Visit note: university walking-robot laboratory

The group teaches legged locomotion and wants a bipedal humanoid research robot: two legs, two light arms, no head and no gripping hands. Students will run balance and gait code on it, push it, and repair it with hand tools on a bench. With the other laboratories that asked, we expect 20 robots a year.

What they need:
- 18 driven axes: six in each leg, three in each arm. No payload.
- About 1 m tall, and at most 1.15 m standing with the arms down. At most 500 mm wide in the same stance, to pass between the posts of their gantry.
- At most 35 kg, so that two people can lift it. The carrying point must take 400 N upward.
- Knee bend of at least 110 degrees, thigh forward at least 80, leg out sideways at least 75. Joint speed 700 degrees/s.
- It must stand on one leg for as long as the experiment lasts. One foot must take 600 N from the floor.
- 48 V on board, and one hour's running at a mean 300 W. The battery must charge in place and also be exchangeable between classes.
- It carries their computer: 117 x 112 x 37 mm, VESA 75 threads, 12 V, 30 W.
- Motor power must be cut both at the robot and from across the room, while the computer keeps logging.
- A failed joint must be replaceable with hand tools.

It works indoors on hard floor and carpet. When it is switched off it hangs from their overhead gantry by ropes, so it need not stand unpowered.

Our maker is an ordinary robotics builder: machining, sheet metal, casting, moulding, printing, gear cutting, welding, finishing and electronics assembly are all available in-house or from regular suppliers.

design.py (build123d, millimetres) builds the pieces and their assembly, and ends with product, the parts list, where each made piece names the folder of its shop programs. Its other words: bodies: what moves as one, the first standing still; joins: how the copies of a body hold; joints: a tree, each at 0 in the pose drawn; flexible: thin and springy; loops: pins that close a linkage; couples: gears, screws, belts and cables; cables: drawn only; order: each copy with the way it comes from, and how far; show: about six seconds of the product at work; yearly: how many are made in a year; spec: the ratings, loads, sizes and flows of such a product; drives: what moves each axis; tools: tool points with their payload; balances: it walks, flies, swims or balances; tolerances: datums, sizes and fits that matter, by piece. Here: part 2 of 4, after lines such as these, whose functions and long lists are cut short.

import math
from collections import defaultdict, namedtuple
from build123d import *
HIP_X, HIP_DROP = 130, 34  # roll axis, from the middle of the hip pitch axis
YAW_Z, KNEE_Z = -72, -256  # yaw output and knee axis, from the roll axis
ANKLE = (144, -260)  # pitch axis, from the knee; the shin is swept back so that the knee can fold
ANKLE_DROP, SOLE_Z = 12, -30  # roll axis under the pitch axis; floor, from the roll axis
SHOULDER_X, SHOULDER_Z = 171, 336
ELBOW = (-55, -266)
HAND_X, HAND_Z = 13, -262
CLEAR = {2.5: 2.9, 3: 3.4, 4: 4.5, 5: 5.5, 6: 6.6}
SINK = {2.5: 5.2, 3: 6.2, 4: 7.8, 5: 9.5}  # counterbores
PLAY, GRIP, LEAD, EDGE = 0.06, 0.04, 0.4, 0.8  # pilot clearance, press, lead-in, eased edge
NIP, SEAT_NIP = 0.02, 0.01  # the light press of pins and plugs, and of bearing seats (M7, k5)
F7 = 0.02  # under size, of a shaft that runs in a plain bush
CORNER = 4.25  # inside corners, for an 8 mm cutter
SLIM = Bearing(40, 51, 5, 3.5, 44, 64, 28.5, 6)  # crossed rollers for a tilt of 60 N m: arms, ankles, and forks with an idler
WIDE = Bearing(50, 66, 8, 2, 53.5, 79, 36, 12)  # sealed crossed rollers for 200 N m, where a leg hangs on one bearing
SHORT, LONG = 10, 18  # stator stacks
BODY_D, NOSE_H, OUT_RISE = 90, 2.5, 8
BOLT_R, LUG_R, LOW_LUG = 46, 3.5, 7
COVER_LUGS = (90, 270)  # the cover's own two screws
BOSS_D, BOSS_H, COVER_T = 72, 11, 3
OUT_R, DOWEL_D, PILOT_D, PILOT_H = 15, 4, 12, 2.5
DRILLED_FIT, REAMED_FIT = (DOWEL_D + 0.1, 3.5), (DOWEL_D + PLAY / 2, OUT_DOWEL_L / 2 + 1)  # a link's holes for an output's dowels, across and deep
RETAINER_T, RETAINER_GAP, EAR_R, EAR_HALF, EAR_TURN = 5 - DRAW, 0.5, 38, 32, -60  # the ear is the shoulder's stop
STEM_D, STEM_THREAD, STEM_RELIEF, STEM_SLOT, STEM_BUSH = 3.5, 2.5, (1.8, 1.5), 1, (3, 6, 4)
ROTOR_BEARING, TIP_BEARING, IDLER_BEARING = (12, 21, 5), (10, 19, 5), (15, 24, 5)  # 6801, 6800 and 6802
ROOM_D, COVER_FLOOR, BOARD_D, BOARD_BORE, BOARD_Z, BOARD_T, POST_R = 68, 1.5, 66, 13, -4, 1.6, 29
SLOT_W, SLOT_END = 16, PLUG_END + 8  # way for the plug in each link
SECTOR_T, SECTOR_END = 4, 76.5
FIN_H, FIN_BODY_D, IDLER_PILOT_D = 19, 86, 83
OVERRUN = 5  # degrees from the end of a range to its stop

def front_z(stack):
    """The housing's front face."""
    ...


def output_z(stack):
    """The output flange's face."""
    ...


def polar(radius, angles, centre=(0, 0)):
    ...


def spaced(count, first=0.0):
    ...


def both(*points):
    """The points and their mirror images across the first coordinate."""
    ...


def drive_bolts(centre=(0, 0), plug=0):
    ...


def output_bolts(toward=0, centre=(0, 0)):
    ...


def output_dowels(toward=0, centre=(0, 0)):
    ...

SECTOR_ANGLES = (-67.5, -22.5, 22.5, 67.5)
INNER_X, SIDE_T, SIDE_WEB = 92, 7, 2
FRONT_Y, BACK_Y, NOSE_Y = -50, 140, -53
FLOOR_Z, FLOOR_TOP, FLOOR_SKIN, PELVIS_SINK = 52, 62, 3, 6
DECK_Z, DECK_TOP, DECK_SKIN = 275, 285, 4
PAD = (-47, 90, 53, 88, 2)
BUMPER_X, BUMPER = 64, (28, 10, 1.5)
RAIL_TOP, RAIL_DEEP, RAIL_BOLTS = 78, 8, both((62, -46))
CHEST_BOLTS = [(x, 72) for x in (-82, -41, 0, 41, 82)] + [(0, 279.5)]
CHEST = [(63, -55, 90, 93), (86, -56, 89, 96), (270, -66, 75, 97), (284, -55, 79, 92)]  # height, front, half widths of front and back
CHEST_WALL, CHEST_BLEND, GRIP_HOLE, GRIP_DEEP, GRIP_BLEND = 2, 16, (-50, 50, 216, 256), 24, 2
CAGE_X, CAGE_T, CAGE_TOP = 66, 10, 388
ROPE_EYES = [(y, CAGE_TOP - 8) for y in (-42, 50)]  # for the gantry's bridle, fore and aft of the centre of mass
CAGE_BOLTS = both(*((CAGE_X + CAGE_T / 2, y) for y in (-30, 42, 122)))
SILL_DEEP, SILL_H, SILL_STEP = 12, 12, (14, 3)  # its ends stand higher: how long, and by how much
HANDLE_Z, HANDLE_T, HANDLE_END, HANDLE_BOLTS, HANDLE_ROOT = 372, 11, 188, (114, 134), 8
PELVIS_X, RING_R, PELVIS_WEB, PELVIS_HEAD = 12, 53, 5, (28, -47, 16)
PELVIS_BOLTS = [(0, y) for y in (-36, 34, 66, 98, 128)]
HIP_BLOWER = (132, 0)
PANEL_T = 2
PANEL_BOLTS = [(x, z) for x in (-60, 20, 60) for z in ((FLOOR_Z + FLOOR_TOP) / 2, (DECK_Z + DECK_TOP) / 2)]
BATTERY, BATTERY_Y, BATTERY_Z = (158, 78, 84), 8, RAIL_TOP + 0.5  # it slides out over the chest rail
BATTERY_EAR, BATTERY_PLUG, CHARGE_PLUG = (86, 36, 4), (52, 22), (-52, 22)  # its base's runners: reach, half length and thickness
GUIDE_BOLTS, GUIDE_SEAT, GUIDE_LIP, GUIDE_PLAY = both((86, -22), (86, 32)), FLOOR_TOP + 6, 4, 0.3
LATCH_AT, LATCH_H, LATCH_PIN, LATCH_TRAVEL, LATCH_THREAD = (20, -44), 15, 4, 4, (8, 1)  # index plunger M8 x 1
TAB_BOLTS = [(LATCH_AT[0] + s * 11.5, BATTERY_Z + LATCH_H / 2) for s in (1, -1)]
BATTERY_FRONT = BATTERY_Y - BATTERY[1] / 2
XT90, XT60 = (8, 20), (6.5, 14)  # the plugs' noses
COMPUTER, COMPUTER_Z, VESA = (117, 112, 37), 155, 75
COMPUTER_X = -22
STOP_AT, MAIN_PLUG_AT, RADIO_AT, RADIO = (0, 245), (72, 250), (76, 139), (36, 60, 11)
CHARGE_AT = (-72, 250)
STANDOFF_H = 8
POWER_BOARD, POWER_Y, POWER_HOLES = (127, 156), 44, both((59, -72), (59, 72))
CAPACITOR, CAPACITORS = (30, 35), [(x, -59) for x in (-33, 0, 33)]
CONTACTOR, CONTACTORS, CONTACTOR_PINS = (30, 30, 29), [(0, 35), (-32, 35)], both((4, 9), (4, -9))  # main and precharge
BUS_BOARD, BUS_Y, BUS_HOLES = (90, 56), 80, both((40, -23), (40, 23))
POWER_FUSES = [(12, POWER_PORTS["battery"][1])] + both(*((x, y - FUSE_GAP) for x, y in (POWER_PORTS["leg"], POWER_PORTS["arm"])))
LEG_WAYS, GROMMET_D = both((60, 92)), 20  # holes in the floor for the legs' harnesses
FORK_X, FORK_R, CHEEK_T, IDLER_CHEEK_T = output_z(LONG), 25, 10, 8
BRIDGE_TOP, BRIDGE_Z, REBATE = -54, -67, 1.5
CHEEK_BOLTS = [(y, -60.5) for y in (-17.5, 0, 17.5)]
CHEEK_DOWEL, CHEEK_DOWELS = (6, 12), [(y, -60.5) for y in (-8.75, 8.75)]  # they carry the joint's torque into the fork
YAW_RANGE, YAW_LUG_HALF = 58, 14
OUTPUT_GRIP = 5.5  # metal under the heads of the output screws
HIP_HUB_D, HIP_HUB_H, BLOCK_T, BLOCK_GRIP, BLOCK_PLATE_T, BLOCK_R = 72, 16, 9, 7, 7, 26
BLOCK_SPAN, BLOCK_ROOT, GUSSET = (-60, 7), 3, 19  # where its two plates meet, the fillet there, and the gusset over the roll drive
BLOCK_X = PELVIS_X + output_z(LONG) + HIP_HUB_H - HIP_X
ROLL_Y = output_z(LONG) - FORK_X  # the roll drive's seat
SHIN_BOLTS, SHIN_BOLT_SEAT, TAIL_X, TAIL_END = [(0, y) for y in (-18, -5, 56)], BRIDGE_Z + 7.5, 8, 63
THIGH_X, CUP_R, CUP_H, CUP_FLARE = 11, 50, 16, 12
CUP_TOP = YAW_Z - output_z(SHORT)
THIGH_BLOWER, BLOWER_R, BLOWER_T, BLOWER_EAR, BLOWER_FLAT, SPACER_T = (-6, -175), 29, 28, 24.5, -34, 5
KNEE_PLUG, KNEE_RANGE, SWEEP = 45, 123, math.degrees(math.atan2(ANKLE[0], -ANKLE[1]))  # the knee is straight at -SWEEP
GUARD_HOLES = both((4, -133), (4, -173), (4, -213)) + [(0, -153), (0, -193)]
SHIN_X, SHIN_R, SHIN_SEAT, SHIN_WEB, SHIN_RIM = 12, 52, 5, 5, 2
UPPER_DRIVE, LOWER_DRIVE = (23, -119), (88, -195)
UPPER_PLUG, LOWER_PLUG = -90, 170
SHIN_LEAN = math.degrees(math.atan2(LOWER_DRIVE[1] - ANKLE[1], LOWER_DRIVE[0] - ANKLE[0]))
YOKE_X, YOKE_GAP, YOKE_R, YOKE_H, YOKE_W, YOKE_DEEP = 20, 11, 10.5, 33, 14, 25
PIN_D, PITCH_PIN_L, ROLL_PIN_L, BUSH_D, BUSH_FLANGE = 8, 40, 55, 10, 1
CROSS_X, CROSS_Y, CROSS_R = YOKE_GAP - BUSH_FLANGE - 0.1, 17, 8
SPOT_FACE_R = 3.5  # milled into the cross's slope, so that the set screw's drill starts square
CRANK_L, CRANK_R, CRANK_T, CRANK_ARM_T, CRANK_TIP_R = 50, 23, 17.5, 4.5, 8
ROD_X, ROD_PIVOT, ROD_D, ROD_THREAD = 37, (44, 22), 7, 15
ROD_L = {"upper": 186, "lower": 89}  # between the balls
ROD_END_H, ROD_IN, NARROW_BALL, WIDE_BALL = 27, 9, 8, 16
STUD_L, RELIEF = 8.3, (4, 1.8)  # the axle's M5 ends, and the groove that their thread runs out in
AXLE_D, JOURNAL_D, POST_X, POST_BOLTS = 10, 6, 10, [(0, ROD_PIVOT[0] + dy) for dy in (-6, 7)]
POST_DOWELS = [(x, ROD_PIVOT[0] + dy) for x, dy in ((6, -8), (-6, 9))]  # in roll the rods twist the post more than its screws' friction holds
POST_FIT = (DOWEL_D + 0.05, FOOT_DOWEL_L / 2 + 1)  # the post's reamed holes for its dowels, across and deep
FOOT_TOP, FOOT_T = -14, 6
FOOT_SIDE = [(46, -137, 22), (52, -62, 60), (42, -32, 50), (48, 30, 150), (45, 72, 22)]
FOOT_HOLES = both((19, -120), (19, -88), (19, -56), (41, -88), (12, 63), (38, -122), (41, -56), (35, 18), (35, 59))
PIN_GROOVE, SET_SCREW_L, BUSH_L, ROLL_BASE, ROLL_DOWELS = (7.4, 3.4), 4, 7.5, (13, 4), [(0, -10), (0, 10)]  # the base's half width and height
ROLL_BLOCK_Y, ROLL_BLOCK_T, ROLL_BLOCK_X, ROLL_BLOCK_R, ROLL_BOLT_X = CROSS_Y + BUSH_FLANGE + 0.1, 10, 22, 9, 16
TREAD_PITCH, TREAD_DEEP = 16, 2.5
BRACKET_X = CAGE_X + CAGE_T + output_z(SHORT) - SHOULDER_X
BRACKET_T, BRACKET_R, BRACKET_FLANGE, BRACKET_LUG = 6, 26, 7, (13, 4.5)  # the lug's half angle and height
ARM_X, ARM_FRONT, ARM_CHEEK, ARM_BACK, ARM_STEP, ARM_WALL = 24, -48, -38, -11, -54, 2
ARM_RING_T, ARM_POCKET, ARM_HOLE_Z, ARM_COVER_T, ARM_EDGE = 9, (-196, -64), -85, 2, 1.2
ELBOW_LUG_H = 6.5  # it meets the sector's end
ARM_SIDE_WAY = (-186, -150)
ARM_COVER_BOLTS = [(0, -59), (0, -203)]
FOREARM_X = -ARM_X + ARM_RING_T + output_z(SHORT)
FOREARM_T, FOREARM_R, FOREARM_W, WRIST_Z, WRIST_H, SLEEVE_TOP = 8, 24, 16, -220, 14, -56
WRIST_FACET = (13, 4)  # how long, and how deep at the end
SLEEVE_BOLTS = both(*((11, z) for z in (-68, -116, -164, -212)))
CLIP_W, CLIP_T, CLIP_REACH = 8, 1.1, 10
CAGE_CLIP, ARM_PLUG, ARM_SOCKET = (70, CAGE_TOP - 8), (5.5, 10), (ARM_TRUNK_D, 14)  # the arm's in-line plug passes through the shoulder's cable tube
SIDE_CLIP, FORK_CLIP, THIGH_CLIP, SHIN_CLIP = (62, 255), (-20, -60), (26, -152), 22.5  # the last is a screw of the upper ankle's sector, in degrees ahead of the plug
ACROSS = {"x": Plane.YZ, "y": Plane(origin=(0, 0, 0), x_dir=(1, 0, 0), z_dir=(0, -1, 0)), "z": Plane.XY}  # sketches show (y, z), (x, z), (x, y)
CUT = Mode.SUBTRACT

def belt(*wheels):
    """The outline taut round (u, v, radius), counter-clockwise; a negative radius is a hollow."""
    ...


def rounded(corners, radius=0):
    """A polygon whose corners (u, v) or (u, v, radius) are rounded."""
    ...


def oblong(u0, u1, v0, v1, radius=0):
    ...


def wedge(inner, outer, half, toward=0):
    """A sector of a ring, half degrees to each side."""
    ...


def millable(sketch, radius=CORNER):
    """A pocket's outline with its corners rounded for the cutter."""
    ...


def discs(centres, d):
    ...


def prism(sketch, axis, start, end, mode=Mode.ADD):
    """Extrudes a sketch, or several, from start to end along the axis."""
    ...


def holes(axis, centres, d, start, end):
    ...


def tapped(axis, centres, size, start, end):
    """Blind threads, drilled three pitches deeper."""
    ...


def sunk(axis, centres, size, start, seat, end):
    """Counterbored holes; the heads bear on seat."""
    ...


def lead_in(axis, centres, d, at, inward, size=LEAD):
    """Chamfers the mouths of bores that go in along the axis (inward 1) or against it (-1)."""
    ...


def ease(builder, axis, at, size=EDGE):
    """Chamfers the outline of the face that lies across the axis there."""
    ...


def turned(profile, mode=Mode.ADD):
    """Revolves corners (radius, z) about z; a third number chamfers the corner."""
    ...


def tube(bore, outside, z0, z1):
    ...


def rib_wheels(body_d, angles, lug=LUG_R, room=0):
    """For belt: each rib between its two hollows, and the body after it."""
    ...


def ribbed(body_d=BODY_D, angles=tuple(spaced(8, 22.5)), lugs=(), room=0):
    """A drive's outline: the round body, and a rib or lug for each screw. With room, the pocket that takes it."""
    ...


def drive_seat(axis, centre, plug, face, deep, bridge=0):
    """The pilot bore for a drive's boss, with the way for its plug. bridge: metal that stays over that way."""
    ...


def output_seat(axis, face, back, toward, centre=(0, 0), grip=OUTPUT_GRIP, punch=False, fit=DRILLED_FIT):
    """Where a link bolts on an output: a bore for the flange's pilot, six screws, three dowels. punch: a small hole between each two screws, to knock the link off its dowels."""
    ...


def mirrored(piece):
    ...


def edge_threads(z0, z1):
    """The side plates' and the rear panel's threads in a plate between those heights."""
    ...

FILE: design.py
def make_deck():
    with BuildPart() as deck:
        prism(oblong(-INNER_X, INNER_X, FRONT_Y, BACK_Y), "z", DECK_Z, DECK_TOP)
        prism(oblong(15 - INNER_X, INNER_X - 15, FRONT_Y + 11, BACK_Y - 11, 6.5), "z", DECK_Z, DECK_TOP - DECK_SKIN, CUT)
        prism(oblong(-53, 53, FRONT_Y + 14, BACK_Y - 11, 6.5), "z", DECK_Z, DECK_TOP, CUT)  # the cables' way
        holes("z", CAGE_BOLTS, CLEAR[4], DECK_Z, DECK_TOP)
        holes("z", [(x, POWER_Y + y) for x, y in POWER_HOLES], 3, DECK_Z, DECK_TOP)
        tapped("y", CHEST_BOLTS[-1:], 3, FRONT_Y, FRONT_Y + 7)
        edge_threads(DECK_Z, DECK_TOP)
    return deck.part


def make_chest_rail():
    """The battery's latch drops into its boss."""
    (x, y), end, back = LATCH_AT, INNER_X - 0.5, FRONT_Y + RAIL_DEEP
    with BuildPart() as rail:
        prism(rounded([(-end, FRONT_Y), (end, FRONT_Y), (end, back), (x + 10, back, 6.5), (x + 5, y + 6, 4), (x - 5, y + 6, 4), (x - 10, back, 6.5), (-end, back)]), "z", FLOOR_TOP, RAIL_TOP)
        holes("y", CHEST_BOLTS[:-1], 3, FRONT_Y, back)
        sunk("z", RAIL_BOLTS, 3, RAIL_TOP, FLOOR_TOP + 12, FLOOR_TOP)
        holes("z", [LATCH_AT], LATCH_PIN + 0.1, FLOOR_TOP, RAIL_TOP)
    return rail.part


def make_left_battery_guide():
    """The groove has a flared mouth, and closes on the pack's runner just before its end, so the pack doesn't rattle."""
    reach, half, thick = BATTERY_EAR
    inner, outer, mouth, end, top = BATTERY[0] / 2 + 1, INNER_X - GUIDE_PLAY, FRONT_Y + RAIL_DEEP + 0.5, BATTERY_Y + half + GUIDE_PLAY, BATTERY_Z + thick
    groove = [(mouth, BATTERY_Z - 1.5), (mouth + 5, BATTERY_Z), (end, BATTERY_Z), (end, top), (end - 5, top), (end - 15, top + GUIDE_PLAY), (mouth + 5, top + GUIDE_PLAY), (mouth, top + 2)]
    with BuildPart() as guide:
        prism(oblong(mouth, end + GUIDE_LIP, FLOOR_TOP, top + GUIDE_LIP, 1), "x", inner, outer)
        prism(rounded(groove), "x", inner, reach + GUIDE_PLAY, CUT)
        prism(rounded([(reach + GUIDE_PLAY, mouth), (reach + 2, mouth), (reach + GUIDE_PLAY, mouth + 5)]), "z", BATTERY_Z, top + GUIDE_PLAY, CUT)
        prism(oblong(GUIDE_BOLTS[0][1] + 7, GUIDE_BOLTS[2][1] - 7, FLOOR_TOP + 3, BATTERY_Z - GUIDE_LIP, 3), "x", inner, outer, CUT)
        sunk("z", GUIDE_BOLTS[::2], 3, top + GUIDE_LIP, GUIDE_SEAT, FLOOR_TOP)
    return guide.part


def make_right_battery_guide():
    return mirrored(make_left_battery_guide())


def make_battery_tab():
    """On the pack's front. It carries the latch, by whose knob the pack is drawn out."""
    x = LATCH_AT[0]
    with BuildPart() as tab:
        prism(oblong(x - 18, x + 18, FRONT_Y, BATTERY_FRONT, 1.5), "z", BATTERY_Z, BATTERY_Z + LATCH_H)
        holes("z", [LATCH_AT], LATCH_THREAD[0], BATTERY_Z, BATTERY_Z + LATCH_H)
        sunk("y", TAB_BOLTS, 4, FRONT_Y, BATTERY_FRONT - OUTPUT_GRIP, BATTERY_FRONT)
    return tab.part


def sill_bolt():
    return FRONT_Y + SILL_DEEP / 2, DECK_TOP + SILL_H / 2


def handle_bolts():
    return [(y, HANDLE_Z + HANDLE_T / 2) for y in HANDLE_BOLTS]


def make_left_cage_plate():
    outer, shoulder, arc, front_holes = CAGE_X + CAGE_T, (0, SHOULDER_Z), BOLT_R - 3, [(-44, 302), (-44, 369)]
    with BuildPart() as plate:
        tail = [(BACK_Y, HANDLE_Z - 5, 6.5), (BACK_Y + HANDLE_ROOT - 0.2, HANDLE_Z, 1), (BACK_Y + HANDLE_ROOT - 0.2, HANDLE_Z + HANDLE_T, 1), (BACK_Y, CAGE_TOP, 3)]  # it tapers into the handle
        prism(rounded([(FRONT_Y, CAGE_TOP), (FRONT_Y, DECK_TOP), (BACK_Y, DECK_TOP), *tail], 1.5), "x", CAGE_X, outer)
        ease(plate, "x", outer)
        drive_seat("x", shoulder, 0, outer, CAGE_X)
        holes("x", drive_bolts(shoulder), CLEAR[3], CAGE_X, outer)
        ends = polar(arc, (112.5, 247.5), shoulder)
        prism(discs(drive_bolts(shoulder) + ends, 6.5) + [wedge(arc - 3.25, arc + 3.25, 67.5, 180).moved(Pos(*shoulder))], "x", CAGE_X, CAGE_X + 3.2, CUT)  # one groove joins the front counterbores
        prism(oblong(51, BACK_Y - 5, DECK_TOP + 14, HANDLE_Z - 2, 6.5), "x", CAGE_X, outer - 2, CUT)
        sunk("x", [sill_bolt(), *handle_bolts()], 4, outer, outer - 4.2, CAGE_X)
        holes("x", [(y, CAGE_TOP - 5) for y in (-29, -8, 8, 29)] + front_holes, 4, CAGE_X, outer)  # for a head or covers
        holes("x", front_holes, SINK[4], outer, outer - 1.5)
        holes("x", [CAGE_CLIP], 3, CAGE_X, outer)
        holes("x", ROPE_EYES, 7, CAGE_X, outer)
        for face, inward in ((CAGE_X, 1), (outer, -1)):
            lead_in("x", ROPE_EYES, 7, face, inward, EDGE)
        tapped("z", CAGE_BOLTS[::2], 4, DECK_TOP, DECK_TOP + 10)
    return plate.part


def make_right_cage_plate():
    return mirrored(make_left_cage_plate())


def make_sill():
    with BuildPart() as sill:
        prism(oblong(-CAGE_X, CAGE_X, FRONT_Y, FRONT_Y + SILL_DEEP), "z", DECK_TOP, DECK_TOP + SILL_H)
        prism(oblong(SILL_STEP[0] - CAGE_X, CAGE_X - SILL_STEP[0], FRONT_Y, FRONT_Y + SILL_DEEP), "z", DECK_TOP + SILL_H - SILL_STEP[1], DECK_TOP + SILL_H, CUT)
        for s in (1, -1):
            tapped("x", [sill_bolt()], 4, s * CAGE_X, s * (CAGE_X - 8))
    return sill.part


def make_handle():
    outer, first, root = CAGE_X + CAGE_T, HANDLE_BOLTS[0] - 6, BACK_Y + HANDLE_ROOT
    with BuildPart() as handle:
        half = [(CAGE_X, first, 1), (CAGE_X, root, 0), (outer, root, 0.5), (outer, HANDLE_END, 6)]
        prism(rounded(half + [(-x, y, r) for x, y, r in half[::-1]]), "z", HANDLE_Z, HANDLE_Z + HANDLE_T)
        prism([belt((x, root - CORNER, CORNER), (math.copysign(outer, x), root - CORNER, CORNER)) for x in (CAGE_X, -CAGE_X)], "z", HANDLE_Z, HANDLE_Z + HANDLE_T, CUT)  # the cutter's relief
        prism(oblong(13 - CAGE_X, CAGE_X - 13, first + 7, HANDLE_END - 14, 10), "z", HANDLE_Z, HANDLE_Z + HANDLE_T, CUT)
        for s in (1, -1):
            tapped("x", handle_bolts(), 4, s * CAGE_X, s * (CAGE_X - 8))
    return handle.part


def blower_ears(centre=(0, 0), turn=0):
    return polar(BLOWER_EAR * math.sqrt(2), (135 + turn, 315 + turn), centre)


def make_pelvis():
    head_x, head_back, head_z = PELVIS_HEAD
    end, beam = HIP_BLOWER[0] + 32, FLOOR_Z - 15
    with BuildPart() as pelvis:
        prism(belt((0, 0, RING_R), (RING_R + 13, beam - 12, -12), (BACK_Y, beam, 0), (BACK_Y, FLOOR_Z, 0), (NOSE_Y, FLOOR_Z, 0)), "x", -PELVIS_X, PELVIS_X)
        web = belt((0, 0, RING_R), (math.sqrt((RING_R + 8) ** 2 - 40**2), -40, -8), (end - 7, -25, 7), (end - 7, beam - 7, 7), (BACK_Y + 7, beam + 7, -7), (BACK_Y, FLOOR_Z, 0), (NOSE_Y, FLOOR_Z, 0))
        prism(web, "x", -PELVIS_WEB, PELVIS_WEB)  # carries the blowers
        prism(oblong(NOSE_Y, head_back, head_z, FLOOR_Z), "x", -head_x, head_x)
        drive_seat("x", (0, 0), 0, PELVIS_X, -PELVIS_X)
        lead_in("x", [(0, 0)], BOSS_D, -PELVIS_X, 1)
        prism(oblong(RING_R - 3, 98, -24, 24, 6.5), "x", -PELVIS_X, PELVIS_X, CUT)  # fingers reach both plugs here
        holes("x", polar(44.5, spaced(8)[1:]), 10, -PELVIS_X, PELVIS_X)  # under the drives
        holes("x", [HIP_BLOWER], 48, -PELVIS_WEB, PELVIS_WEB)
        holes("x", drive_bolts() + blower_ears(HIP_BLOWER) + blower_ears(HIP_BLOWER, 90), 3, -PELVIS_X, PELVIS_X)
        holes("y", both((20, 46), (20, 28)), 3, NOSE_Y, head_back)  # for a belly guard
        tapped("y", [(0, 37)], 3, NOSE_Y, NOSE_Y + 6)
        tapped("z", PELVIS_BOLTS, 5, FLOOR_Z, FLOOR_Z - 12)
    return pelvis.part


def chest_shell(wall):
    """The chest cover's outside (wall 0) or its hollow, with the front's edges blended."""
    rows = [(z, y + wall, front - wall / 2, back - 2 * wall) for z, y, front, back in CHEST]
    if wall:
        rows = [rows[1], rows[2], (DECK_Z - 1, rows[2][1] + 3, *rows[2][2:])]
    open_at, sections = FRONT_Y + bool(wall), []
    for z, y, front, back in rows:
        side = [(front, y, min(CHEST_BLEND, 1.5 * (back - front))), (back, FRONT_Y - 1.5, 0), (back, open_at, 0)]
        sections.append(rounded(side + [(-x, *rest) for x, *rest in side[::-1]]).moved(Pos(0, 0, z)))
    with BuildPart(mode=Mode.PRIVATE) as shell:
        loft(sections, ruled=True)
        brow = [(y + 1.2 * wall, z) for z, y, *_ in CHEST[1:]]
        prism(rounded([(brow[0][0], FLOOR_TOP), brow[0], (*brow[1], CHEST_BLEND), brow[2], (0, brow[2][1]), (0, FLOOR_TOP)]), "x", -2 * INNER_X, 2 * INNER_X, Mode.INTERSECT)
    return shell.part


def make_chest_cover():
    x0, x1, z0, z1 = GRIP_HOLE
    bottom = CHEST[2][1] + GRIP_DEEP
    wing = [(FRONT_Y - 1, 248), (-3, 220.5, 60), (-3, 105, 54), (FRONT_Y - 1, 89)]
    field = [(FRONT_Y + 8, 234, 3), (-10, 215, 52), (-10, 110, 40), (FRONT_Y + 8, 100, 3)]
    with BuildPart() as chest:
        add(chest_shell(0))
        prism(oblong(x0 - CHEST_WALL, x1 + CHEST_WALL, z0 - CHEST_WALL, z1 + CHEST_WALL, 4), "y", FRONT_Y, bottom + CHEST_WALL)
        with BuildPart(mode=CUT) as grip:
            prism(rounded([(CHEST[2][1] - 1, z0), (bottom, z0 + 14), (bottom, z1), (CHEST[2][1] - 1, z1)]), "x", x0, x1)
            fillet([e for e in grip.edges() if e.bounding_box().size.Y > 1], GRIP_BLEND)
        front = max(chest.faces().filter_by_position(Axis.Y, CHEST[2][1], CHEST[1][1]), key=lambda f: f.area)
        fillet(front.inner_wires()[0].edges(), GRIP_BLEND)
        with BuildPart(mode=CUT):
            add(chest_shell(CHEST_WALL))
            prism(oblong(x0 - CHEST_WALL, x1 + CHEST_WALL, z0 - CHEST_WALL, z1 + CHEST_WALL, 4), "y", CHEST[2][1], FRONT_Y + 1, CUT)
        for s in (1, -1):
            prism(rounded(wing), "x", s * INNER_X, s * (INNER_X + 4))
            prism(rounded(field), "x", s * (INNER_X + 2.5), s * (INNER_X + 4), CUT)
        sunk("y", CHEST_BOLTS, 3, CHEST[2][1], FRONT_Y - 3, FRONT_Y)
    return chest.part


def computer_bolts():
    return [(COMPUTER_X + x, COMPUTER_Z + z) for x, z in both((VESA / 2, VESA / 2), (VESA / 2, -VESA / 2))]


def radio_bolts():
    return [(RADIO_AT[0], RADIO_AT[1] + s * (RADIO[1] / 2 - 5)) for s in (1, -1)]


def socket_bolts(at, nose):
    return [(at[0], at[1] + s * (nose[1] / 2 + 7)) for s in (1, -1)]


def round_nose(nose, over=0, radius=2):
    """An XT plug's nose, or what lies round it."""
    return oblong(-nose[0] / 2 - over, nose[0] / 2 + over, -nose[1] / 2 - over, nose[1] / 2 + over, radius)


def make_rear_panel():
    outer = INNER_X + SIDE_T - 1
    with BuildPart() as panel:
        prism(oblong(-outer, outer, FLOOR_Z, DECK_TOP, 3), "y", BACK_Y, BACK_Y + PANEL_T)
        cuts = discs(PANEL_BOLTS + radio_bolts() + socket_bolts(MAIN_PLUG_AT, XT90) + socket_bolts(CHARGE_AT, XT60), CLEAR[3]) + discs(computer_bolts(), CLEAR[4]) + discs([STOP_AT], 16.2) + discs([RADIO_AT], 10)
        cuts += [round_nose(nose, 1.5, 1).moved(Pos(*at)) for at, nose in ((MAIN_PLUG_AT, XT90), (CHARGE_AT, XT60))]
        cuts += [oblong(x - 2.5, x + 2.5, z0, z1, 2) for x in range(-80, 81, 10) for z0, z1 in ((68, 96), (226, 266)) if z0 < 100 or 20 < abs(x) < 60]  # vents
        cuts += [oblong(COMPUTER_X + x - 2.5, COMPUTER_X + x + 2.5, COMPUTER_Z - 45, COMPUTER_Z + 45, 2) for x in range(-25, 26, 10)]
        prism(cuts, "y", BACK_Y, BACK_Y + PANEL_T, CUT)
    return panel.part


def make_side_pad():
    with BuildPart() as pad:
        prism(oblong(*PAD[:4], 2), "z", 0, PAD[4])
    return pad.part


def make_bumper():
    with BuildPart() as pad:
        prism(oblong(-BUMPER[0] / 2, BUMPER[0] / 2, -BUMPER[1] / 2, BUMPER[1] / 2, 1), "z", 0, BUMPER[2])
    return pad.part


def board(size, bolts, leads=()):
    with BuildPart() as bare:
        prism(oblong(-size[0] / 2, size[0] / 2, -size[1] / 2, size[1] / 2, 3), "z", 0, BOARD_T)
        holes("z", bolts, 3.2, 0, BOARD_T)
        for centres, d in leads:
            holes("z", centres, d, 0, BOARD_T)
    return bare.part


def make_power_board():
    return board(POWER_BOARD, POWER_HOLES, [(POWER_FUSES + [(x + u, y + v) for x, y in CONTACTORS for u, v in CONTACTOR_PINS], 2.4), ([(x + s * 5, y) for x, y in CAPACITORS for s in (1, -1)], 2)])


def make_bus_board():
    return board(BUS_BOARD, BUS_HOLES)


# ---------------------------------------------------------------- the legs


def make_hip_hub():
    """z = 0 lies on the hip pitch output; its far end repeats that output's pilot."""
    shoulder, core, pilot = HIP_HUB_H - 2.5, OUT_R + 5, (PILOT_D - PLAY) / 2
    with BuildPart() as hub:
        turned([(0, 0), (HIP_HUB_D / 2, 0), (HIP_HUB_D / 2, shoulder, 2), (core, shoulder), (core, HIP_HUB_H), (pilot, HIP_HUB_H), (pilot, HIP_HUB_H + PILOT_H, LEAD), (0, HIP_HUB_H + PILOT_H)])
        turned(tube(2 * core + 2, HIP_HUB_D - 4, 0, shoulder - 3), CUT)
        holes("z", [(0, 0)], PILOT_D, 0, shoulder)
        lead_in("z", [(0, 0)], PILOT_D, 0, 1)
        holes("z", output_bolts(), CLEAR[4], 0, HIP_HUB_H)
        holes("z", output_dowels(), DOWEL_D, 0, HIP_HUB_H)  # three more dowels carry the torque on to the hip block
        holes("z", output_dowels(), DRILLED_FIT[0], 0, DRILLED_FIT[1])
    return hub.part


def block_bolts():
    """The roll drive's screws: the six that are sunk, and the two beside the corner, where the plate keeps its whole thickness."""
    bolts = drive_bolts((0, -HIP_DROP))
    return bolts[5:] + bolts[:3], bolts[3:5]


def make_left_hip_block():
    """The origin is on the pitch axis, over the roll axis. The gusset's underside slopes past the roll drive's ribs."""
    back, wall, (low, top), (sunk_bolts, proud_bolts) = ROLL_Y - front_z(LONG), BLOCK_X + BLOCK_T, BLOCK_SPAN, block_bolts()
    face, centre, toe, crown = back - BLOCK_PLATE_T, (0, -HIP_DROP), back + BLOCK_ROOT, BLOCK_R + 2
    heel = (BOLT_R + LUG_R) * math.sqrt(2) + wall - HIP_DROP
    with BuildPart() as block:
        prism(rounded([(BLOCK_X, low), (wall, low), (wall, heel, 8.5), (wall + crown - heel, crown), (BLOCK_X, crown)]), "y", face, BLOCK_R)
        prism(oblong(BLOCK_X, 0, low, crown), "y", face, back)
        fillet([e for e in block.edges().filter_by_position(Axis.Y, back - 0.01, back + 0.01) if e.center().X < wall + GUSSET and low + 1 < e.center().Z < crown - 1], BLOCK_ROOT)
        prism(rounded([(BLOCK_X, face), (0, face), (0, back), (wall + GUSSET, back, 8.5), (wall, back + GUSSET, 8.5), (wall, BLOCK_R), (BLOCK_X, BLOCK_R)]), "z", low, crown, Mode.INTERSECT)
        prism(belt((0, 0, BLOCK_R), (back, top + 6.5, -6.5), (face, top, 0), (face, low, 0), (toe, low + 3, 3)), "x", BLOCK_X, 0, Mode.INTERSECT)
        rim = [wheel for k, bolt in enumerate(sunk_bolts) for wheel in ((*bolt, 5), (*polar(BOLT_R + 40, [45 * (k + 6)], centre)[0], -42))]
        prism(belt(*rim[:-1], (wall + GUSSET, top + 6.5, -6.5), (BLOCK_X, top, 0), (BLOCK_X, low, 0), (wall + BLOCK_ROOT, low - 8.5, -8.5)), "y", face, back)
        holes("y", [centre], SLIM.nose, face, back)
        lead_in("y", [centre], SLIM.nose, back, -1)
        holes("y", polar(39, (45, 135, 180, 225), centre), 3, face, back)  # for cable ties and covers
        sunk("y", sunk_bolts, 3, face, face + 3, back)
        holes("y", proud_bolts, CLEAR[3], face, back)
        output_seat("x", BLOCK_X, wall + GUSSET, -90, grip=BLOCK_GRIP)
    return block.part


def make_right_hip_block():
    return mirrored(make_left_hip_block())


def make_cheek():
    outer = FORK_X + CHEEK_T
    with BuildPart() as cheek:
        prism(belt((0, 0, FORK_R), (3 - FORK_R, BRIDGE_Z + 3, 3), (FORK_R - 3, BRIDGE_Z + 3, 3)), "x", FORK_X, outer)
        ease(cheek, "x", outer, 1.5)
        prism(oblong(-FORK_R, FORK_R, BRIDGE_Z, BRIDGE_TOP), "x", FORK_X, FORK_X + REBATE, CUT)
        output_seat("x", FORK_X, outer, -90, punch=True, fit=REAMED_FIT)
        lead_in("x", output_dowels(-90), REAMED_FIT[0], FORK_X, 1, 0.3)
        prism(oblong(-4.5, 4.5, -60, -36, 4.25), "x", outer - 2.5, outer, CUT)
        lead_in("x", [(0, 0)], PILOT_D, outer, -1, 1)
        prism(oblong(-20, 20, BRIDGE_TOP + 4, -23, 6.5), "x", FORK_X, outer - 4.5, CUT)
        holes("x", CHEEK_DOWELS, CHEEK_DOWEL[0] + 0.05, FORK_X, FORK_X + REBATE + CHEEK_DOWEL[1] / 2)
        sunk("x", CHEEK_BOLTS, 4, outer, FORK_X + OUTPUT_GRIP, FORK_X)
    return cheek.part

def fork():
    """The bridge and the idler cheek, which hip and knee have in common."""
    _, outside, width = IDLER_BEARING
    outer, end = -FORK_X - IDLER_CHEEK_T, FORK_X + REBATE
    with BuildPart() as bare:
        prism(rounded([(outer, FORK_R), (outer, BRIDGE_Z, 3), (end, BRIDGE_Z), (end, BRIDGE_TOP), (-FORK_X, BRIDGE_TOP, 6.5), (-FORK_X, FORK_R)]), "y", -FORK_R, FORK_R)
        prism(belt((0, 0, FORK_R), (-FORK_R, BRIDGE_Z, 0), (FORK_R, BRIDGE_Z, 0)), "x", outer, end, Mode.INTERSECT)
        holes("x", [(0, 0)], outside - SEAT_NIP, outer, outer + width)
        lead_in("x", [(0, 0)], outside - SEAT_NIP, outer, 1)
        holes("x", [(0, 0)], outside - 3, outer, -FORK_X)
        prism(oblong(-18, 18, -46, -20, 6.5), "x", outer, -FORK_X - 3, CUT)
        tapped("x", CHEEK_BOLTS, 4, end, end - 9)
        holes("x", CHEEK_DOWELS, CHEEK_DOWEL[0], end, end - CHEEK_DOWEL[1] / 2 - 2)
    return bare.part


def make_hip_fork():
    with BuildPart() as hip:
        add(fork())
        prism(discs([(0, 0)], 2 * FORK_R - 1), "z", YAW_Z, BRIDGE_Z)
        prism(wedge(WIDE.nose / 2 + 1, BODY_D / 2, YAW_LUG_HALF, 180), "z", YAW_Z, BRIDGE_Z)  # meets the clamp ring's lugs
        output_seat("z", YAW_Z, BRIDGE_TOP, 0)
        for s in (1, -1):
            holes("y", [(-4, CHEEK_BOLTS[0][1])], 9, s * FORK_R, s * (FORK_R - 1.5))
            tapped("y", [(7, CHEEK_BOLTS[0][1])], 3, s * FORK_R, s * (FORK_R - 4))  # for a cover
        tapped("x", both(FORK_CLIP), 3, -FORK_X - IDLER_CHEEK_T, 7 - FORK_X - IDLER_CHEEK_T)  # for a cable clip, on the inner side of either leg
    return hip.part


def make_knee_fork():
    with BuildPart() as knee:
        add(fork())
        tail = [(TAIL_X + 9, 0), (TAIL_X + 9, FORK_R), (TAIL_X, FORK_R, 6.5), (TAIL_X, TAIL_END, 4)]
        prism(rounded(tail + [(-x, *rest) for x, *rest in tail[::-1]]), "z", BRIDGE_Z, BRIDGE_TOP)
        prism([oblong(x0, x1, -19, 19, 6.5) for x0, x1 in ((-38, -SHIN_X), (SHIN_X, 30))], "z", BRIDGE_Z, BRIDGE_TOP - 4, CUT)
        sunk("z", SHIN_BOLTS, 5, BRIDGE_TOP, SHIN_BOLT_SEAT, BRIDGE_Z)
    return knee.part


def make_thigh():
    """The origin is on the hip roll axis. Both legs take the same piece. The nose under the knee and the heel behind it stop the fork's bridge."""
    under, knee = CUP_TOP - CUP_H, (0, KNEE_Z)
    flare = [(CUP_R, CUP_TOP), (CUP_R, under), (THIGH_X, under, CUP_FLARE), (THIGH_X, KNEE_Z - RING_R)]
    stopped, notch = Pos(*knee) * Rot(0, 0, -SWEEP - OVERRUN), (CORNER - FORK_R, -math.sqrt((RING_R + CORNER) ** 2 - (FORK_R - CORNER) ** 2))
    tip, notch = (tuple((stopped * Pos(*p)).position)[:2] for p in ((-FORK_R - 1.5, BRIDGE_TOP - 6), notch))
    heel = tuple((Pos(*knee) * Rot(0, 0, KNEE_RANGE - SWEEP + OVERRUN) * Pos(FORK_R - 3, BRIDGE_TOP + 4)).position)[:2]
    with BuildPart() as thigh:
        prism(rounded(flare + [(-x, *rest) for x, *rest in flare[::-1]]), "y", -RING_R - 5, RING_R)
        side = belt((-CUP_R, CUP_TOP, 0), (-CUP_R - 40, -222, -40), (*tip, 1.5), (*notch, -CORNER), (*knee, RING_R), (*heel, 4), (46, -198, -16), (50, -158, -20), (CUP_R - 4, under, 4), (CUP_R, CUP_TOP, 0))
        prism(side, "x", -CUP_R, CUP_R, Mode.INTERSECT)
        prism(oblong(-RING_R, RING_R, -RING_R, RING_R) - belt((0, 0, CUP_R), (-THIGH_X, -CUP_R, 0), (THIGH_X, -CUP_R, 0)), "z", CUP_TOP, under - CUP_FLARE - 1, CUT)
        holes("z", [(0, 0)], BOSS_D, CUP_TOP, CUP_TOP - BOSS_H - 1)
        lead_in("z", [(0, 0)], BOSS_D, CUP_TOP, -1)
        prism(oblong(-SLOT_W / 2, SLOT_W / 2, 0, CUP_R), "z", CUP_TOP, CUP_TOP - BOSS_H, CUT)  # the yaw drive's plug looks backward
        tapped("z", drive_bolts(), 3, CUP_TOP, CUP_TOP - 10)
        prism(ribbed(lugs=COVER_LUGS, room=0.6).moved(Pos(*knee) * Rot(0, 0, KNEE_PLUG)), "x", 0, THIGH_X, CUT)
        drive_seat("x", knee, KNEE_PLUG, 0, -THIGH_X)
        holes("x", [knee], IDLER_PILOT_D, -THIGH_X, 1.5 - THIGH_X)
        window = [(-43, -158), (-24, -158), (-24, -129, 10.5), (21, -129, 10.5), (21, -193), (12, -193), (12, -203), (-22, -203), (-43, -220)]
        prism(rounded(window, CORNER), "x", -2 * THIGH_X, 2 * THIGH_X, CUT)
        holes("x", drive_bolts(knee), 3, -THIGH_X, 0)
        tapped("x", polar(BOLT_R, spaced(4, KNEE_PLUG + 45), knee), 3, -THIGH_X, 8 - THIGH_X)
        holes("x", [*blower_ears(THIGH_BLOWER), THIGH_CLIP], 3, -THIGH_X, THIGH_X)
        tapped("y", GUARD_HOLES, 2.5, -CUP_R, 4 - CUP_R)
    return thigh.part


def blower_outline():
    top, low = blower_ears()
    return belt((*top, 4.5), (BLOWER_FLAT + 2, 12, 2), (BLOWER_FLAT + 1, 1 - BLOWER_R, 1), (*low, 4.5), (0, 0, BLOWER_R))


def make_blower_spacer():
    with BuildPart() as spacer:
        prism(blower_outline(), "z", 0, SPACER_T)
        holes("z", blower_ears(), CLEAR[3], 0, SPACER_T)
        holes("z", [(0, 0)], 46, 0, SPACER_T)
    return spacer.part


def make_left_shin():
    """The origin is on the knee's axis. A rim runs round a stepped web: the upper drive faces in, the lower one out."""
    spread = math.degrees(math.asin((YOKE_W + 8) / (SHIN_R + 8)))
    fore, aft = polar(SHIN_R + 8, (SHIN_LEAN + 180 - spread, SHIN_LEAN + 180 + spread), LOWER_DRIVE)
    head, back = [(-FORK_R, BRIDGE_Z, 0), (*UPPER_DRIVE, SHIN_R), (*LOWER_DRIVE, SHIN_R)], (TAIL_END - 2, BRIDGE_Z - 2, 2)
    outline = belt(*head, (*fore, -8), (*ANKLE, YOKE_R), (*aft, -8), (*LOWER_DRIVE, SHIN_R), back)
    field = Face(belt(*head, back).outer_wire().offset_2d(-SHIN_RIM))
    ankle, between = Pos(*ANKLE) * Rot(0, 0, SHIN_LEAN), Vector(LOWER_DRIVE) - Vector(UPPER_DRIVE)
    middle = Pos(Vector(UPPER_DRIVE) + between / 2) * Rot(0, 0, math.degrees(math.atan2(between.Y, between.X)))
    upper = field & oblong(-150, -2, -150, 150).moved(middle) & oblong(-50, 150, -250, BRIDGE_Z - 16)  # the fork's threads lie above it
    lower = field & oblong(2, 150, -150, 150).moved(middle)
    with BuildPart() as shin:
        prism(outline, "x", -SHIN_X, SHIN_X)
        prism(outline & oblong(-YOKE_H, YOKE_H, -YOKE_H, YOKE_H).moved(ankle), "x", -YOKE_X, YOKE_X)
        prism(oblong(-YOKE_H, YOKE_DEEP, -YOKE_H, YOKE_H).moved(ankle), "x", -YOKE_GAP, YOKE_GAP, CUT)
        holes("x", [ANKLE], BUSH_D, -YOKE_X, YOKE_X)
        prism(ribbed(lugs=COVER_LUGS, room=0.6).moved(Pos(*UPPER_DRIVE) * Rot(0, 0, UPPER_PLUG)), "x", SHIN_SEAT, -SHIN_X, CUT)
        for s, centre, plug, bay in ((-1, UPPER_DRIVE, UPPER_PLUG, upper), (1, LOWER_DRIVE, LOWER_PLUG, lower)):
            prism(millable(field), "x", s * (SHIN_SEAT + SHIN_WEB), s * SHIN_X, CUT)
            prism(millable(bay), "x", -s * SHIN_SEAT, s * SHIN_X, CUT)
            drive_seat("x", centre, plug, -s * SHIN_SEAT, -s * (SHIN_SEAT + SHIN_WEB))
            holes("x", drive_bolts(centre, plug), CLEAR[3], -s * SHIN_SEAT, -s * SHIN_X)
        prism(rounded([(9, -176), (29, -199), (44, -182), (30, -163)], CORNER), "x", -SHIN_X, SHIN_X, CUT)  # both plugs' leads meet here
        prism(rounded([(76, -98), (73, -139), (99, -132)], CORNER), "x", SHIN_SEAT + 2, SHIN_X, CUT)
        tapped("z", SHIN_BOLTS, 5, BRIDGE_Z, BRIDGE_Z - 10)
    return shin.part


def make_right_shin():
    return mirrored(make_left_shin())


def make_crank():
    """z = 0 lies on the output, the pin toward +x."""
    arm = CRANK_T - CRANK_ARM_T
    with BuildPart() as crank:
        prism(belt((0, 0, CRANK_R), (CRANK_L, 0, CRANK_TIP_R)), "z", arm, CRANK_T)
        ease(crank, "z", CRANK_T)
        prism(discs([(0, 0)], 2 * CRANK_R), "z", 0, arm)
        prism(discs([(CRANK_L, 0)], 8), "z", crank_ball_z() + NARROW_BALL / 2, arm)
        output_seat("z", 0, CRANK_T, 0)
        lead_in("z", [(0, 0)], PILOT_D, CRANK_T, -1, 1)
        holes("z", [(CRANK_L, 0)], 5.1, 0, CRANK_T)
    return crank.part


def crank_ball_z():
    return ROD_X + SHIN_SEAT - output_z(SHORT)


def push_rod(span):
    """M6 at the foot, M5 at the crank: turning it trims its length."""
    length = span - 2 * (ROD_END_H - ROD_IN)
    with BuildPart() as rod:
        turned([(0, 0), (3, 0, 0.5), (3, ROD_THREAD), (ROD_D / 2, ROD_THREAD), (ROD_D / 2, length - ROD_THREAD), (2.5, length - ROD_THREAD), (2.5, length, 0.5), (0, length)])
    return rod.part


def make_long_rod():
    return push_rod(ROD_L["upper"])


def make_short_rod():
    return push_rod(ROD_L["lower"])


def make_ankle_cross():
    """The origin is on the pitch axis."""
    with BuildPart() as cross:
        prism(belt((0, -ANKLE_DROP, CROSS_R), (CROSS_X - 1, -5, 1), (CROSS_X - 1, CROSS_R - 1, 1), (1 - CROSS_X, CROSS_R - 1, 1), (1 - CROSS_X, -5, 1)), "y", -CROSS_Y, CROSS_Y)
        prism(belt((0, 0, CROSS_R), (-CROSS_Y, -3, 0), (-CROSS_Y, -ANKLE_DROP - CROSS_R, 0), (CROSS_Y, -ANKLE_DROP - CROSS_R, 0), (CROSS_Y, -3, 0)), "x", -CROSS_X, CROSS_X, Mode.INTERSECT)
        holes("x", [(0, 0)], PIN_D, -CROSS_X, CROSS_X)
        holes("y", [(0, -ANKLE_DROP)], PIN_D, -CROSS_Y, CROSS_Y)
        holes("x", [(0, -ANKLE_DROP)], 3, 0, CROSS_X)  # a set screw locks each pin
        holes("y", [(0, 0)], 3, -CROSS_Y, 0)
        prism(belt((0, 0, SPOT_FACE_R), (0, CROSS_R, SPOT_FACE_R)), "y", -CROSS_Y, -CROSS_R, CUT)
    return cross.part


def ankle_pin(length):
    """Hardened, and ground to f7 for its bushes. The set screw bears in the groove, so its mark never passes through a bush."""
    r, (neck, wide) = (PIN_D - F7) / 2, PIN_GROOVE
    half = [(neck / 2, wide / 2), (r, wide / 2), (r, length / 2, EDGE), (0, length / 2)]
    with BuildPart() as pin:
        turned([(at, -z, *chamfered) for at, z, *chamfered in half[::-1]] + half)
    return pin.part


def make_pitch_pin():
    return ankle_pin(PITCH_PIN_L)


def make_roll_pin():
    return ankle_pin(ROLL_PIN_L)


def roll_bolts():
    return both(*((ROLL_BOLT_X, s * (ROLL_BLOCK_Y + ROLL_BLOCK_T / 2)) for s in (1, -1)))


def make_roll_block():
    """Both cheeks stand on one base, and are reamed in line. The origin is on the roll axis, under the pitch axis."""
    end, (half, high) = ROLL_BLOCK_Y + ROLL_BLOCK_T, ROLL_BASE
    with BuildPart() as block:
        prism(belt((0, 0, ROLL_BLOCK_R), (2 - ROLL_BLOCK_X, -6, 2), (-ROLL_BLOCK_X, FOOT_TOP, 0), (ROLL_BLOCK_X, FOOT_TOP, 0), (ROLL_BLOCK_X - 2, -6, 2)), "y", -end, end)
        prism(oblong(-ROLL_BLOCK_X, ROLL_BLOCK_X, -ROLL_BLOCK_Y, ROLL_BLOCK_Y), "z", FOOT_TOP + high, ROLL_BLOCK_R, CUT)
        prism([oblong(s * half, s * 2 * ROLL_BLOCK_X, -ROLL_BLOCK_Y, ROLL_BLOCK_Y, 6.5) for s in (1, -1)], "z", FOOT_TOP, FOOT_TOP + high, CUT)
        holes("y", [(0, 0)], BUSH_D, -end, end)
        sunk("z", roll_bolts(), 4, ROLL_BLOCK_R, FOOT_TOP + 6.5, FOOT_TOP)
        holes("z", ROLL_DOWELS, DOWEL_D + 0.05, FOOT_TOP, FOOT_TOP + high)
    return block.part


def make_rod_post():
    y, z = ROD_PIVOT
    with BuildPart() as post:
        prism(belt((y, z, 9), (y - 13, FOOT_TOP, 0), (y + 14, FOOT_TOP, 0)), "x", -POST_X, POST_X)
        ease(post, "x", POST_X)
        ease(post, "x", -POST_X)
        holes("x", [ROD_PIVOT], AXLE_D, -POST_X, POST_X)
        tapped("z", POST_BOLTS, 5, FOOT_TOP, FOOT_TOP + 11)
        holes("z", POST_DOWELS, POST_FIT[0], FOOT_TOP, FOOT_TOP + POST_FIT[1])
        lead_in("z", POST_DOWELS, POST_FIT[0], FOOT_TOP, 1, 0.3)
    return post.part


def make_rod_axle():
    """The rods' balls sit on its plain journals; the threads only clamp them."""
    half, seat, journal = ROD_X - WIDE_BALL / 2, (AXLE_D + GRIP) / 2, (JOURNAL_D - PLAY / 2) / 2
    step, neck = half + WIDE_BALL - 0.3, RELIEF[0] / 2
    stud = [(neck, step), (neck, step + RELIEF[1]), (2.5, step + RELIEF[1]), (2.5, step + STUD_L, 0.5), (0, step + STUD_L)]
    side = [(seat, POST_X), (seat - 0.5, POST_X + 1), (seat - 0.5, half, 0.2), (journal, half), (journal, step, 0.2), *stud]
    with BuildPart() as axle:
        turned([(r, -z, *chamfered) for r, z, *chamfered in side[::-1]] + side)
    return axle.part


def foot_outline():
    return rounded(FOOT_SIDE + [(-x, y, r) for x, y, r in FOOT_SIDE[::-1]])


def make_foot_plate():
    under = FOOT_TOP - FOOT_T
    with BuildPart() as plate:
        prism(foot_outline(), "z", under, FOOT_TOP)
        ease(plate, "z", FOOT_TOP)
        holes("z", FOOT_HOLES + roll_bolts(), 4, under, FOOT_TOP)
        holes("z", ROLL_DOWELS + POST_DOWELS, DOWEL_D, under, FOOT_TOP)
        holes("z", POST_BOLTS, CLEAR[5], under, FOOT_TOP)
        prism([oblong(-13, 13, -128, -34, 6.5), oblong(24, 34, -112, -44, CORNER), oblong(-34, -24, -112, -44, CORNER)], "z", under, FOOT_TOP - 2.5, CUT)
    return plate.part


def make_sole():
    top = FOOT_TOP - FOOT_T
    with BuildPart() as sole:
        prism(foot_outline(), "z", SOLE_Z, top)
        grooves = [y for y in range(-112, 60, TREAD_PITCH) if all(abs(y - at) > 7.5 for _, at in POST_BOLTS)]
        prism([rounded([(y - 3, SOLE_Z), (y + 3, SOLE_Z), (y + 2, SOLE_Z + TREAD_DEEP), (y - 2, SOLE_Z + TREAD_DEEP)]) for y in grooves], "x", -60, 60, CUT)
        holes("z", POST_BOLTS, 10.5, SOLE_Z, top)
    return sole.part


# ---------------------------------------------------------------- the arms


def bracket_bolts():
    return polar(BOLT_R, [180 + a for a in SECTOR_ANGLES])


def make_shoulder_bracket():
    back = ARM_CHEEK + output_z(SHORT) - front_z(SHORT)
    face, bolts, outer, (half, high) = back - BRACKET_FLANGE, bracket_bolts(), BRACKET_X + BRACKET_T, BRACKET_LUG
    with BuildPart() as bracket:
        prism(belt((*bolts[0], 5), (BRACKET_X, BRACKET_R, 0), (BRACKET_X, -BRACKET_R, 0), (*bolts[-1], 5)), "y", face, back)
        prism(belt((0, 0, BRACKET_R), (face, BRACKET_R, 0), (face, -BRACKET_R, 0)), "x", BRACKET_X, outer)
        prism(oblong(outer, outer + 6.5, back, back + 6.5) - discs([(outer + 6.5, back + 6.5)], 13)[0], "z", -BRACKET_R, BRACKET_R)  # fillet
        prism(wedge(SLIM.nose / 2 + 1, EAR_R + 5, half, 180) & oblong(face, 0, -BRACKET_R, BRACKET_R), "x", BRACKET_X - high, BRACKET_X)  # meets the retainer's ear
        holes("y", [(0, 0)], SLIM.nose, face, back)
        sunk("y", bolts, 3, face, face + 3.2, back)
        output_seat("x", BRACKET_X, outer, 180, grip=0)
        lead_in("x", [(0, 0)], PILOT_D, outer, -1, 2)  # the cable bends over this edge
    return bracket.part


def make_left_upper_arm():
    seat, (y, z) = ARM_RING_T - ARM_X, ELBOW
    with BuildPart() as arm:
        fore, aft = ((u, z + math.sqrt((SHIN_R + 15) ** 2 - (u - y) ** 2), -15) for u in (ARM_FRONT - 15, ARM_BACK + 15))
        lugs = [(y + u, z + v, r) for u, v, r in rib_wheels(BODY_D + 2, spaced(8, 112.5)[:-1], SHIN_R - BOLT_R)[1:-2]]
        prism(belt((ARM_FRONT, ARM_X, 0), fore, *lugs, aft, (ARM_BACK, ARM_STEP, 0), (ARM_CHEEK + 6.5, ARM_STEP + 6.5, -6.5), (ARM_CHEEK, ARM_X, 0)), "x", -ARM_X, ARM_X)
        prism(belt((0, 0, ARM_X), (-ARM_X, z - SHIN_R, 0), (ARM_X, z - SHIN_R, 0)), "y", y - SHIN_R, y + SHIN_R, Mode.INTERSECT)
        prism([*discs([ELBOW], 2 * SHIN_R - 2), oblong(y - 60, y + 60, z - 60, z + 30), oblong(y - 60, ARM_FRONT, z, z + 90)], "x", seat, ARM_X, CUT)
        front = arm.faces().filter_by(ACROSS["y"]).filter_by_position(Axis.Y, ARM_FRONT, ARM_FRONT).sort_by(SortBy.AREA)[-1]
        chamfer(front.edges().filter_by(GeomType.CIRCLE).sort_by(Axis.Z)[-1], ARM_EDGE)  # it runs on down both sides, and round the elbow's ring
        output_seat("y", ARM_CHEEK, ARM_FRONT, -90)
        prism(oblong(-3.5, 3.5, ARM_HOLE_Z, -21, 3.25), "y", ARM_FRONT, ARM_FRONT + 2, CUT)  # the harness lies here
        holes("y", [(0, ARM_HOLE_Z)], 15, ARM_FRONT, ARM_FRONT + 3)
        prism(oblong(ARM_WALL - ARM_X, ARM_X - ARM_WALL, *ARM_POCKET, 6.5), "y", ARM_FRONT + 3, ARM_BACK, CUT)
        drive_seat("x", ELBOW, 90, seat, -ARM_X, -BOARD_Z - 0.5)
        prism(oblong(-37, -23, *ARM_SIDE_WAY, 6.5), "x", -ARM_X, ARM_WALL + 2 - ARM_X, CUT)  # the harness comes out here
        sunk("x", drive_bolts(ELBOW), 3, -ARM_X, 3.2 - ARM_X, seat)
        tapped("y", ARM_COVER_BOLTS, 3, ARM_BACK, ARM_BACK - 7)
    return arm.part


def make_right_upper_arm():
    return mirrored(make_left_upper_arm())


def make_arm_cover():
    with BuildPart() as cover:
        prism(oblong(0.5 - ARM_X, ARM_X - 0.5, ARM_COVER_BOLTS[1][1] - 6, ARM_STEP - 0.5, 2), "y", ARM_BACK, ARM_BACK + ARM_COVER_T)
        prism(oblong(ARM_WALL + 0.3 - ARM_X, ARM_X - ARM_WALL - 0.3, ARM_POCKET[0] + 0.3, ARM_POCKET[1] - 0.3, 6.5), "y", ARM_BACK - 1, ARM_BACK)
        holes("y", ARM_COVER_BOLTS, CLEAR[3], ARM_BACK, ARM_BACK + ARM_COVER_T)
    return cover.part


def make_forearm():
    """The origin is on the elbow's axis, in the upper arm's middle plane."""
    outer = FOREARM_X + FOREARM_T
    root = -math.sqrt((FOREARM_R + 8) ** 2 - (FOREARM_W + 8) ** 2) - 0.1
    with BuildPart() as forearm:
        prism(belt((0, 0, FOREARM_R), (-FOREARM_W - 8, root, -8), (4 - FOREARM_W, WRIST_Z + 4, 4), (FOREARM_W - 4, WRIST_Z + 4, 4), (FOREARM_W + 8, root, -8)), "x", FOREARM_X, outer)
        ease(forearm, "x", outer, 2)
        prism(oblong(-6, 6, WRIST_Z, WRIST_Z + WRIST_H + 6, 2), "x", HAND_X - 7, FOREARM_X)  # takes the ball's stud
        prism(wedge(SLIM.nose / 2 + 1, 42, 90 - SECTOR_END - OVERRUN, -90), "x", FOREARM_X - ELBOW_LUG_H, FOREARM_X)
        prism(oblong(-7, 7, WRIST_Z + WRIST_H + 8, -46, CORNER), "x", FOREARM_X, outer - 3, CUT)
        prism([oblong(y - 2.25, y + 2.25, WRIST_Z + 14, -34, 2.2) for y in (-4.5, 4.5)], "x", outer - 0.6, outer, CUT)  # flutes
        prism(rounded([(outer, WRIST_Z), (outer, WRIST_Z + WRIST_FACET[0]), (outer - WRIST_FACET[1], WRIST_Z)]), "y", -FOREARM_W, FOREARM_W, CUT)
        output_seat("x", FOREARM_X, outer, -90, grip=4, punch=True)
        holes("x", SLEEVE_BOLTS, 2.5, FOREARM_X, outer)
        tapped("z", [(HAND_X, 0)], 6, WRIST_Z, WRIST_Z + WRIST_H - 1)
    return forearm.part


def make_forearm_sleeve():
    crown = HAND_X + 1
    with BuildPart() as sleeve:
        prism(belt((crown, 0, FOREARM_W), (FOREARM_X, -FOREARM_W, 0), (FOREARM_X, FOREARM_W, 0)) & oblong(-FOREARM_W, FOREARM_X, -FOREARM_W, FOREARM_W), "z", WRIST_Z, SLEEVE_TOP)
        prism(rounded([(FOREARM_X, -7), (FOREARM_X, 7), (3, 7, 5), (3, -7, 5)]), "z", WRIST_Z, SLEEVE_TOP - 3, CUT)
        sunk("x", SLEEVE_BOLTS, 2.5, crown - FOREARM_W, FOREARM_X - 6, FOREARM_X)
    return sleeve.part


# ---------------------------------------------------------------- bought parts

CAP_HEAD = {2.5: (4.5, 2.5, 2), 3: (5.5, 3, 2.5), 4: (7, 4, 3), 5: (8.5, 5, 4)}  # ISO 4762: across, high, key
BUTTON_HEAD = {3: (5.7, 1.65, 2), 4: (7.6, 2.2, 2.5), 5: (9.5, 2.75, 3)}  # ISO 7380


def hexagon(flats):
    return rounded(polar(flats / math.sqrt(3), spaced(6)))


def screw(size, length, button=False):
    across, high, key = (BUTTON_HEAD if button else CAP_HEAD)[size]
    head = [(across / 2, 0.15 * high), (0.45 * across, 0.4 * high), (0.2 * across, high)] if button else [(across / 2, high, 0.1 * size)]
    with BuildPart() as bolt:
        turned([(0, -length), (size / 2, -length, 0.12 * size), (size / 2, 0), (across / 2, 0), *head, (0, high)])
        prism(hexagon(key), "z", 0.45 * high, high, CUT)
    return bolt.part


def sunk_screw(length):
    """M2.5 to ISO 10642; z = 0 is the top of its head."""
    with BuildPart() as bolt:
        turned([(0, -length), (1.25, -length, 0.25), (1.25, -1.55), (2.8, 0), (0, 0)])
        prism(hexagon(1.5), "z", -1, 0, CUT)
    return bolt.part


def make_set_screw():
    with BuildPart() as grub:
        turned([(0, -SET_SCREW_L), (1.5, -SET_SCREW_L, 0.36), (1.5, 0), (0, 0)])
        prism(hexagon(1.5), "z", -1.5, 0, CUT)
    return grub.part


def nut(size, high):
    flats = {5: 8, 6: 10}[size]
    with BuildPart() as hexagonal:
        prism(hexagon(flats), "z", 0, min(high, 4.7))
        prism(discs([(0, 0)], flats - 0.5), "z", 0, high)
        holes("z", [(0, 0)], size, 0, high)
    return hexagonal.part


def make_standoff():
    with BuildPart() as standoff:
        prism(hexagon(5.5), "z", 0, STANDOFF_H)
        prism(discs([(0, 0)], 3), "z", -6, 0)
        holes("z", [(0, 0)], 3, 2, STANDOFF_H)
    return standoff.part


def flanged_bush(length):
    """For a shaft of 8 f7; z = 0 is under its flange."""
    with BuildPart() as bush:
        turned([(PIN_D / 2 + 0.02, BUSH_FLANGE - length), (BUSH_D / 2, BUSH_FLANGE - length, 0.3), (BUSH_D / 2, 0), (7.5, 0), (7.5, BUSH_FLANGE), (PIN_D / 2 + 0.02, BUSH_FLANGE)])
    return bush.part


def make_stem_bush():
    bore, outside, length = STEM_BUSH
    with BuildPart() as bush:
        turned([(bore / 2 + 0.005, 0, 0.2), ((outside + NIP) / 2, 0, 0.2), ((outside + NIP) / 2, length, 0.2), (bore / 2 + 0.005, length, 0.2)])
    return bush.part


def dowel(d, length):
    """m6, for a hole reamed H7."""
    with BuildPart() as pin:
        turned([(0, 0), (d / 2 + 0.006, 0, d / 10), (d / 2 + 0.006, length, d / 10), (0, length)])
    return pin.part


def rod_end(size, ball_d, eye_d):
    """The ball's bore runs along y, the shank points down."""
    with BuildPart() as body:
        prism(discs([(0, 0)], eye_d), "y", -3, 3)
        turned([(size / 2, -ROD_END_H), (size / 2 + 2, -ROD_END_H), (size / 2 + 2, -15), (2.9, -eye_d / 2 + 1), (0, -eye_d / 2 + 1), (0, -16), (size / 2, -16)])
        Sphere(ball_d / 2 + 0.03, mode=CUT)
    return body.part


def rod_end_ball(bore, ball_d, width):
    with BuildPart() as ball:
        Sphere(ball_d / 2)
        Box(ball_d, min(width, ball_d), ball_d, mode=Mode.INTERSECT)
        prism(discs([(0, 0)], 1.4 * bore), "y", -width / 2, width / 2)
        holes("y", [(0, 0)], bore, -width / 2, width / 2)
    return ball.part


def make_grommet():
    """Pushed in from above; two tongues, rooted at its tip, spring out under the panel."""
    body, bore, under, tip = GROMMET_D / 2 - 0.05, GROMMET_D / 2 - 1.2, -FLOOR_SKIN - 0.05, -11
    with BuildPart() as grommet:
        turned([(bore, 1.6, 0.6), (body + 1.5, 1.6, 0.6), (body + 1.5, 0), (body, 0), (body, under), (body + 0.55, under), (body, tip + 3), (body, tip, 0.4), (bore, tip)])
        prism([oblong(-GROMMET_D, GROMMET_D, s * 2.5, s * GROMMET_D) - discs([(0, 0)], 2 * body)[0] for s in (1, -1)], "z", tip, under, CUT)
        prism(oblong(-3.3, 3.3, tip + 2, -0.8) - oblong(-2.5, 2.5, tip, -1.6), "x", -GROMMET_D, GROMMET_D, CUT)
    return grommet.part


def cable_clip(d):
    """Drawn shut. Its screw stands on the origin, and the cable runs along y."""
    middle = (CLIP_REACH, d / 2 + CLIP_T)
    with BuildPart() as clip:
        prism([*discs([middle], d + 2 * CLIP_T), oblong(-4, CLIP_REACH, 0, 2 * CLIP_T)], "y", -CLIP_W / 2, CLIP_W / 2)
        holes("y", [middle], d, -CLIP_W / 2, CLIP_W / 2)
        holes("z", [(0, 0)], CLEAR[3], 0, 2 * CLIP_T)
    return clip.part


def make_blower():
    with BuildPart() as blower:
        prism(discs([(0, 0)], 2 * BLOWER_R), "z", 0, BLOWER_T)
        prism(belt((-6, 0, -BLOWER_FLAT - 6), (BLOWER_FLAT, -BLOWER_R, 0), (-3, -BLOWER_R, 0)), "z", 0, BLOWER_T)
        prism([belt((*ear, 4), (ear[0] / 2, ear[1] / 2, 5)) for ear in blower_ears()], "z", 0, BLOWER_T)
        turned(tube(28, 41, 4, BLOWER_T), CUT)  # intake round the wheel's hub
        holes("z", [(0, 0)], 41, BLOWER_T - 1.5, BLOWER_T)
        prism(oblong(BLOWER_FLAT + 1.5, -5, -BLOWER_R, -8), "z", 1.5, BLOWER_T - 1.5, CUT)  # outlet
        holes("z", blower_ears(), CLEAR[3], 0, BLOWER_T)
    return blower.part
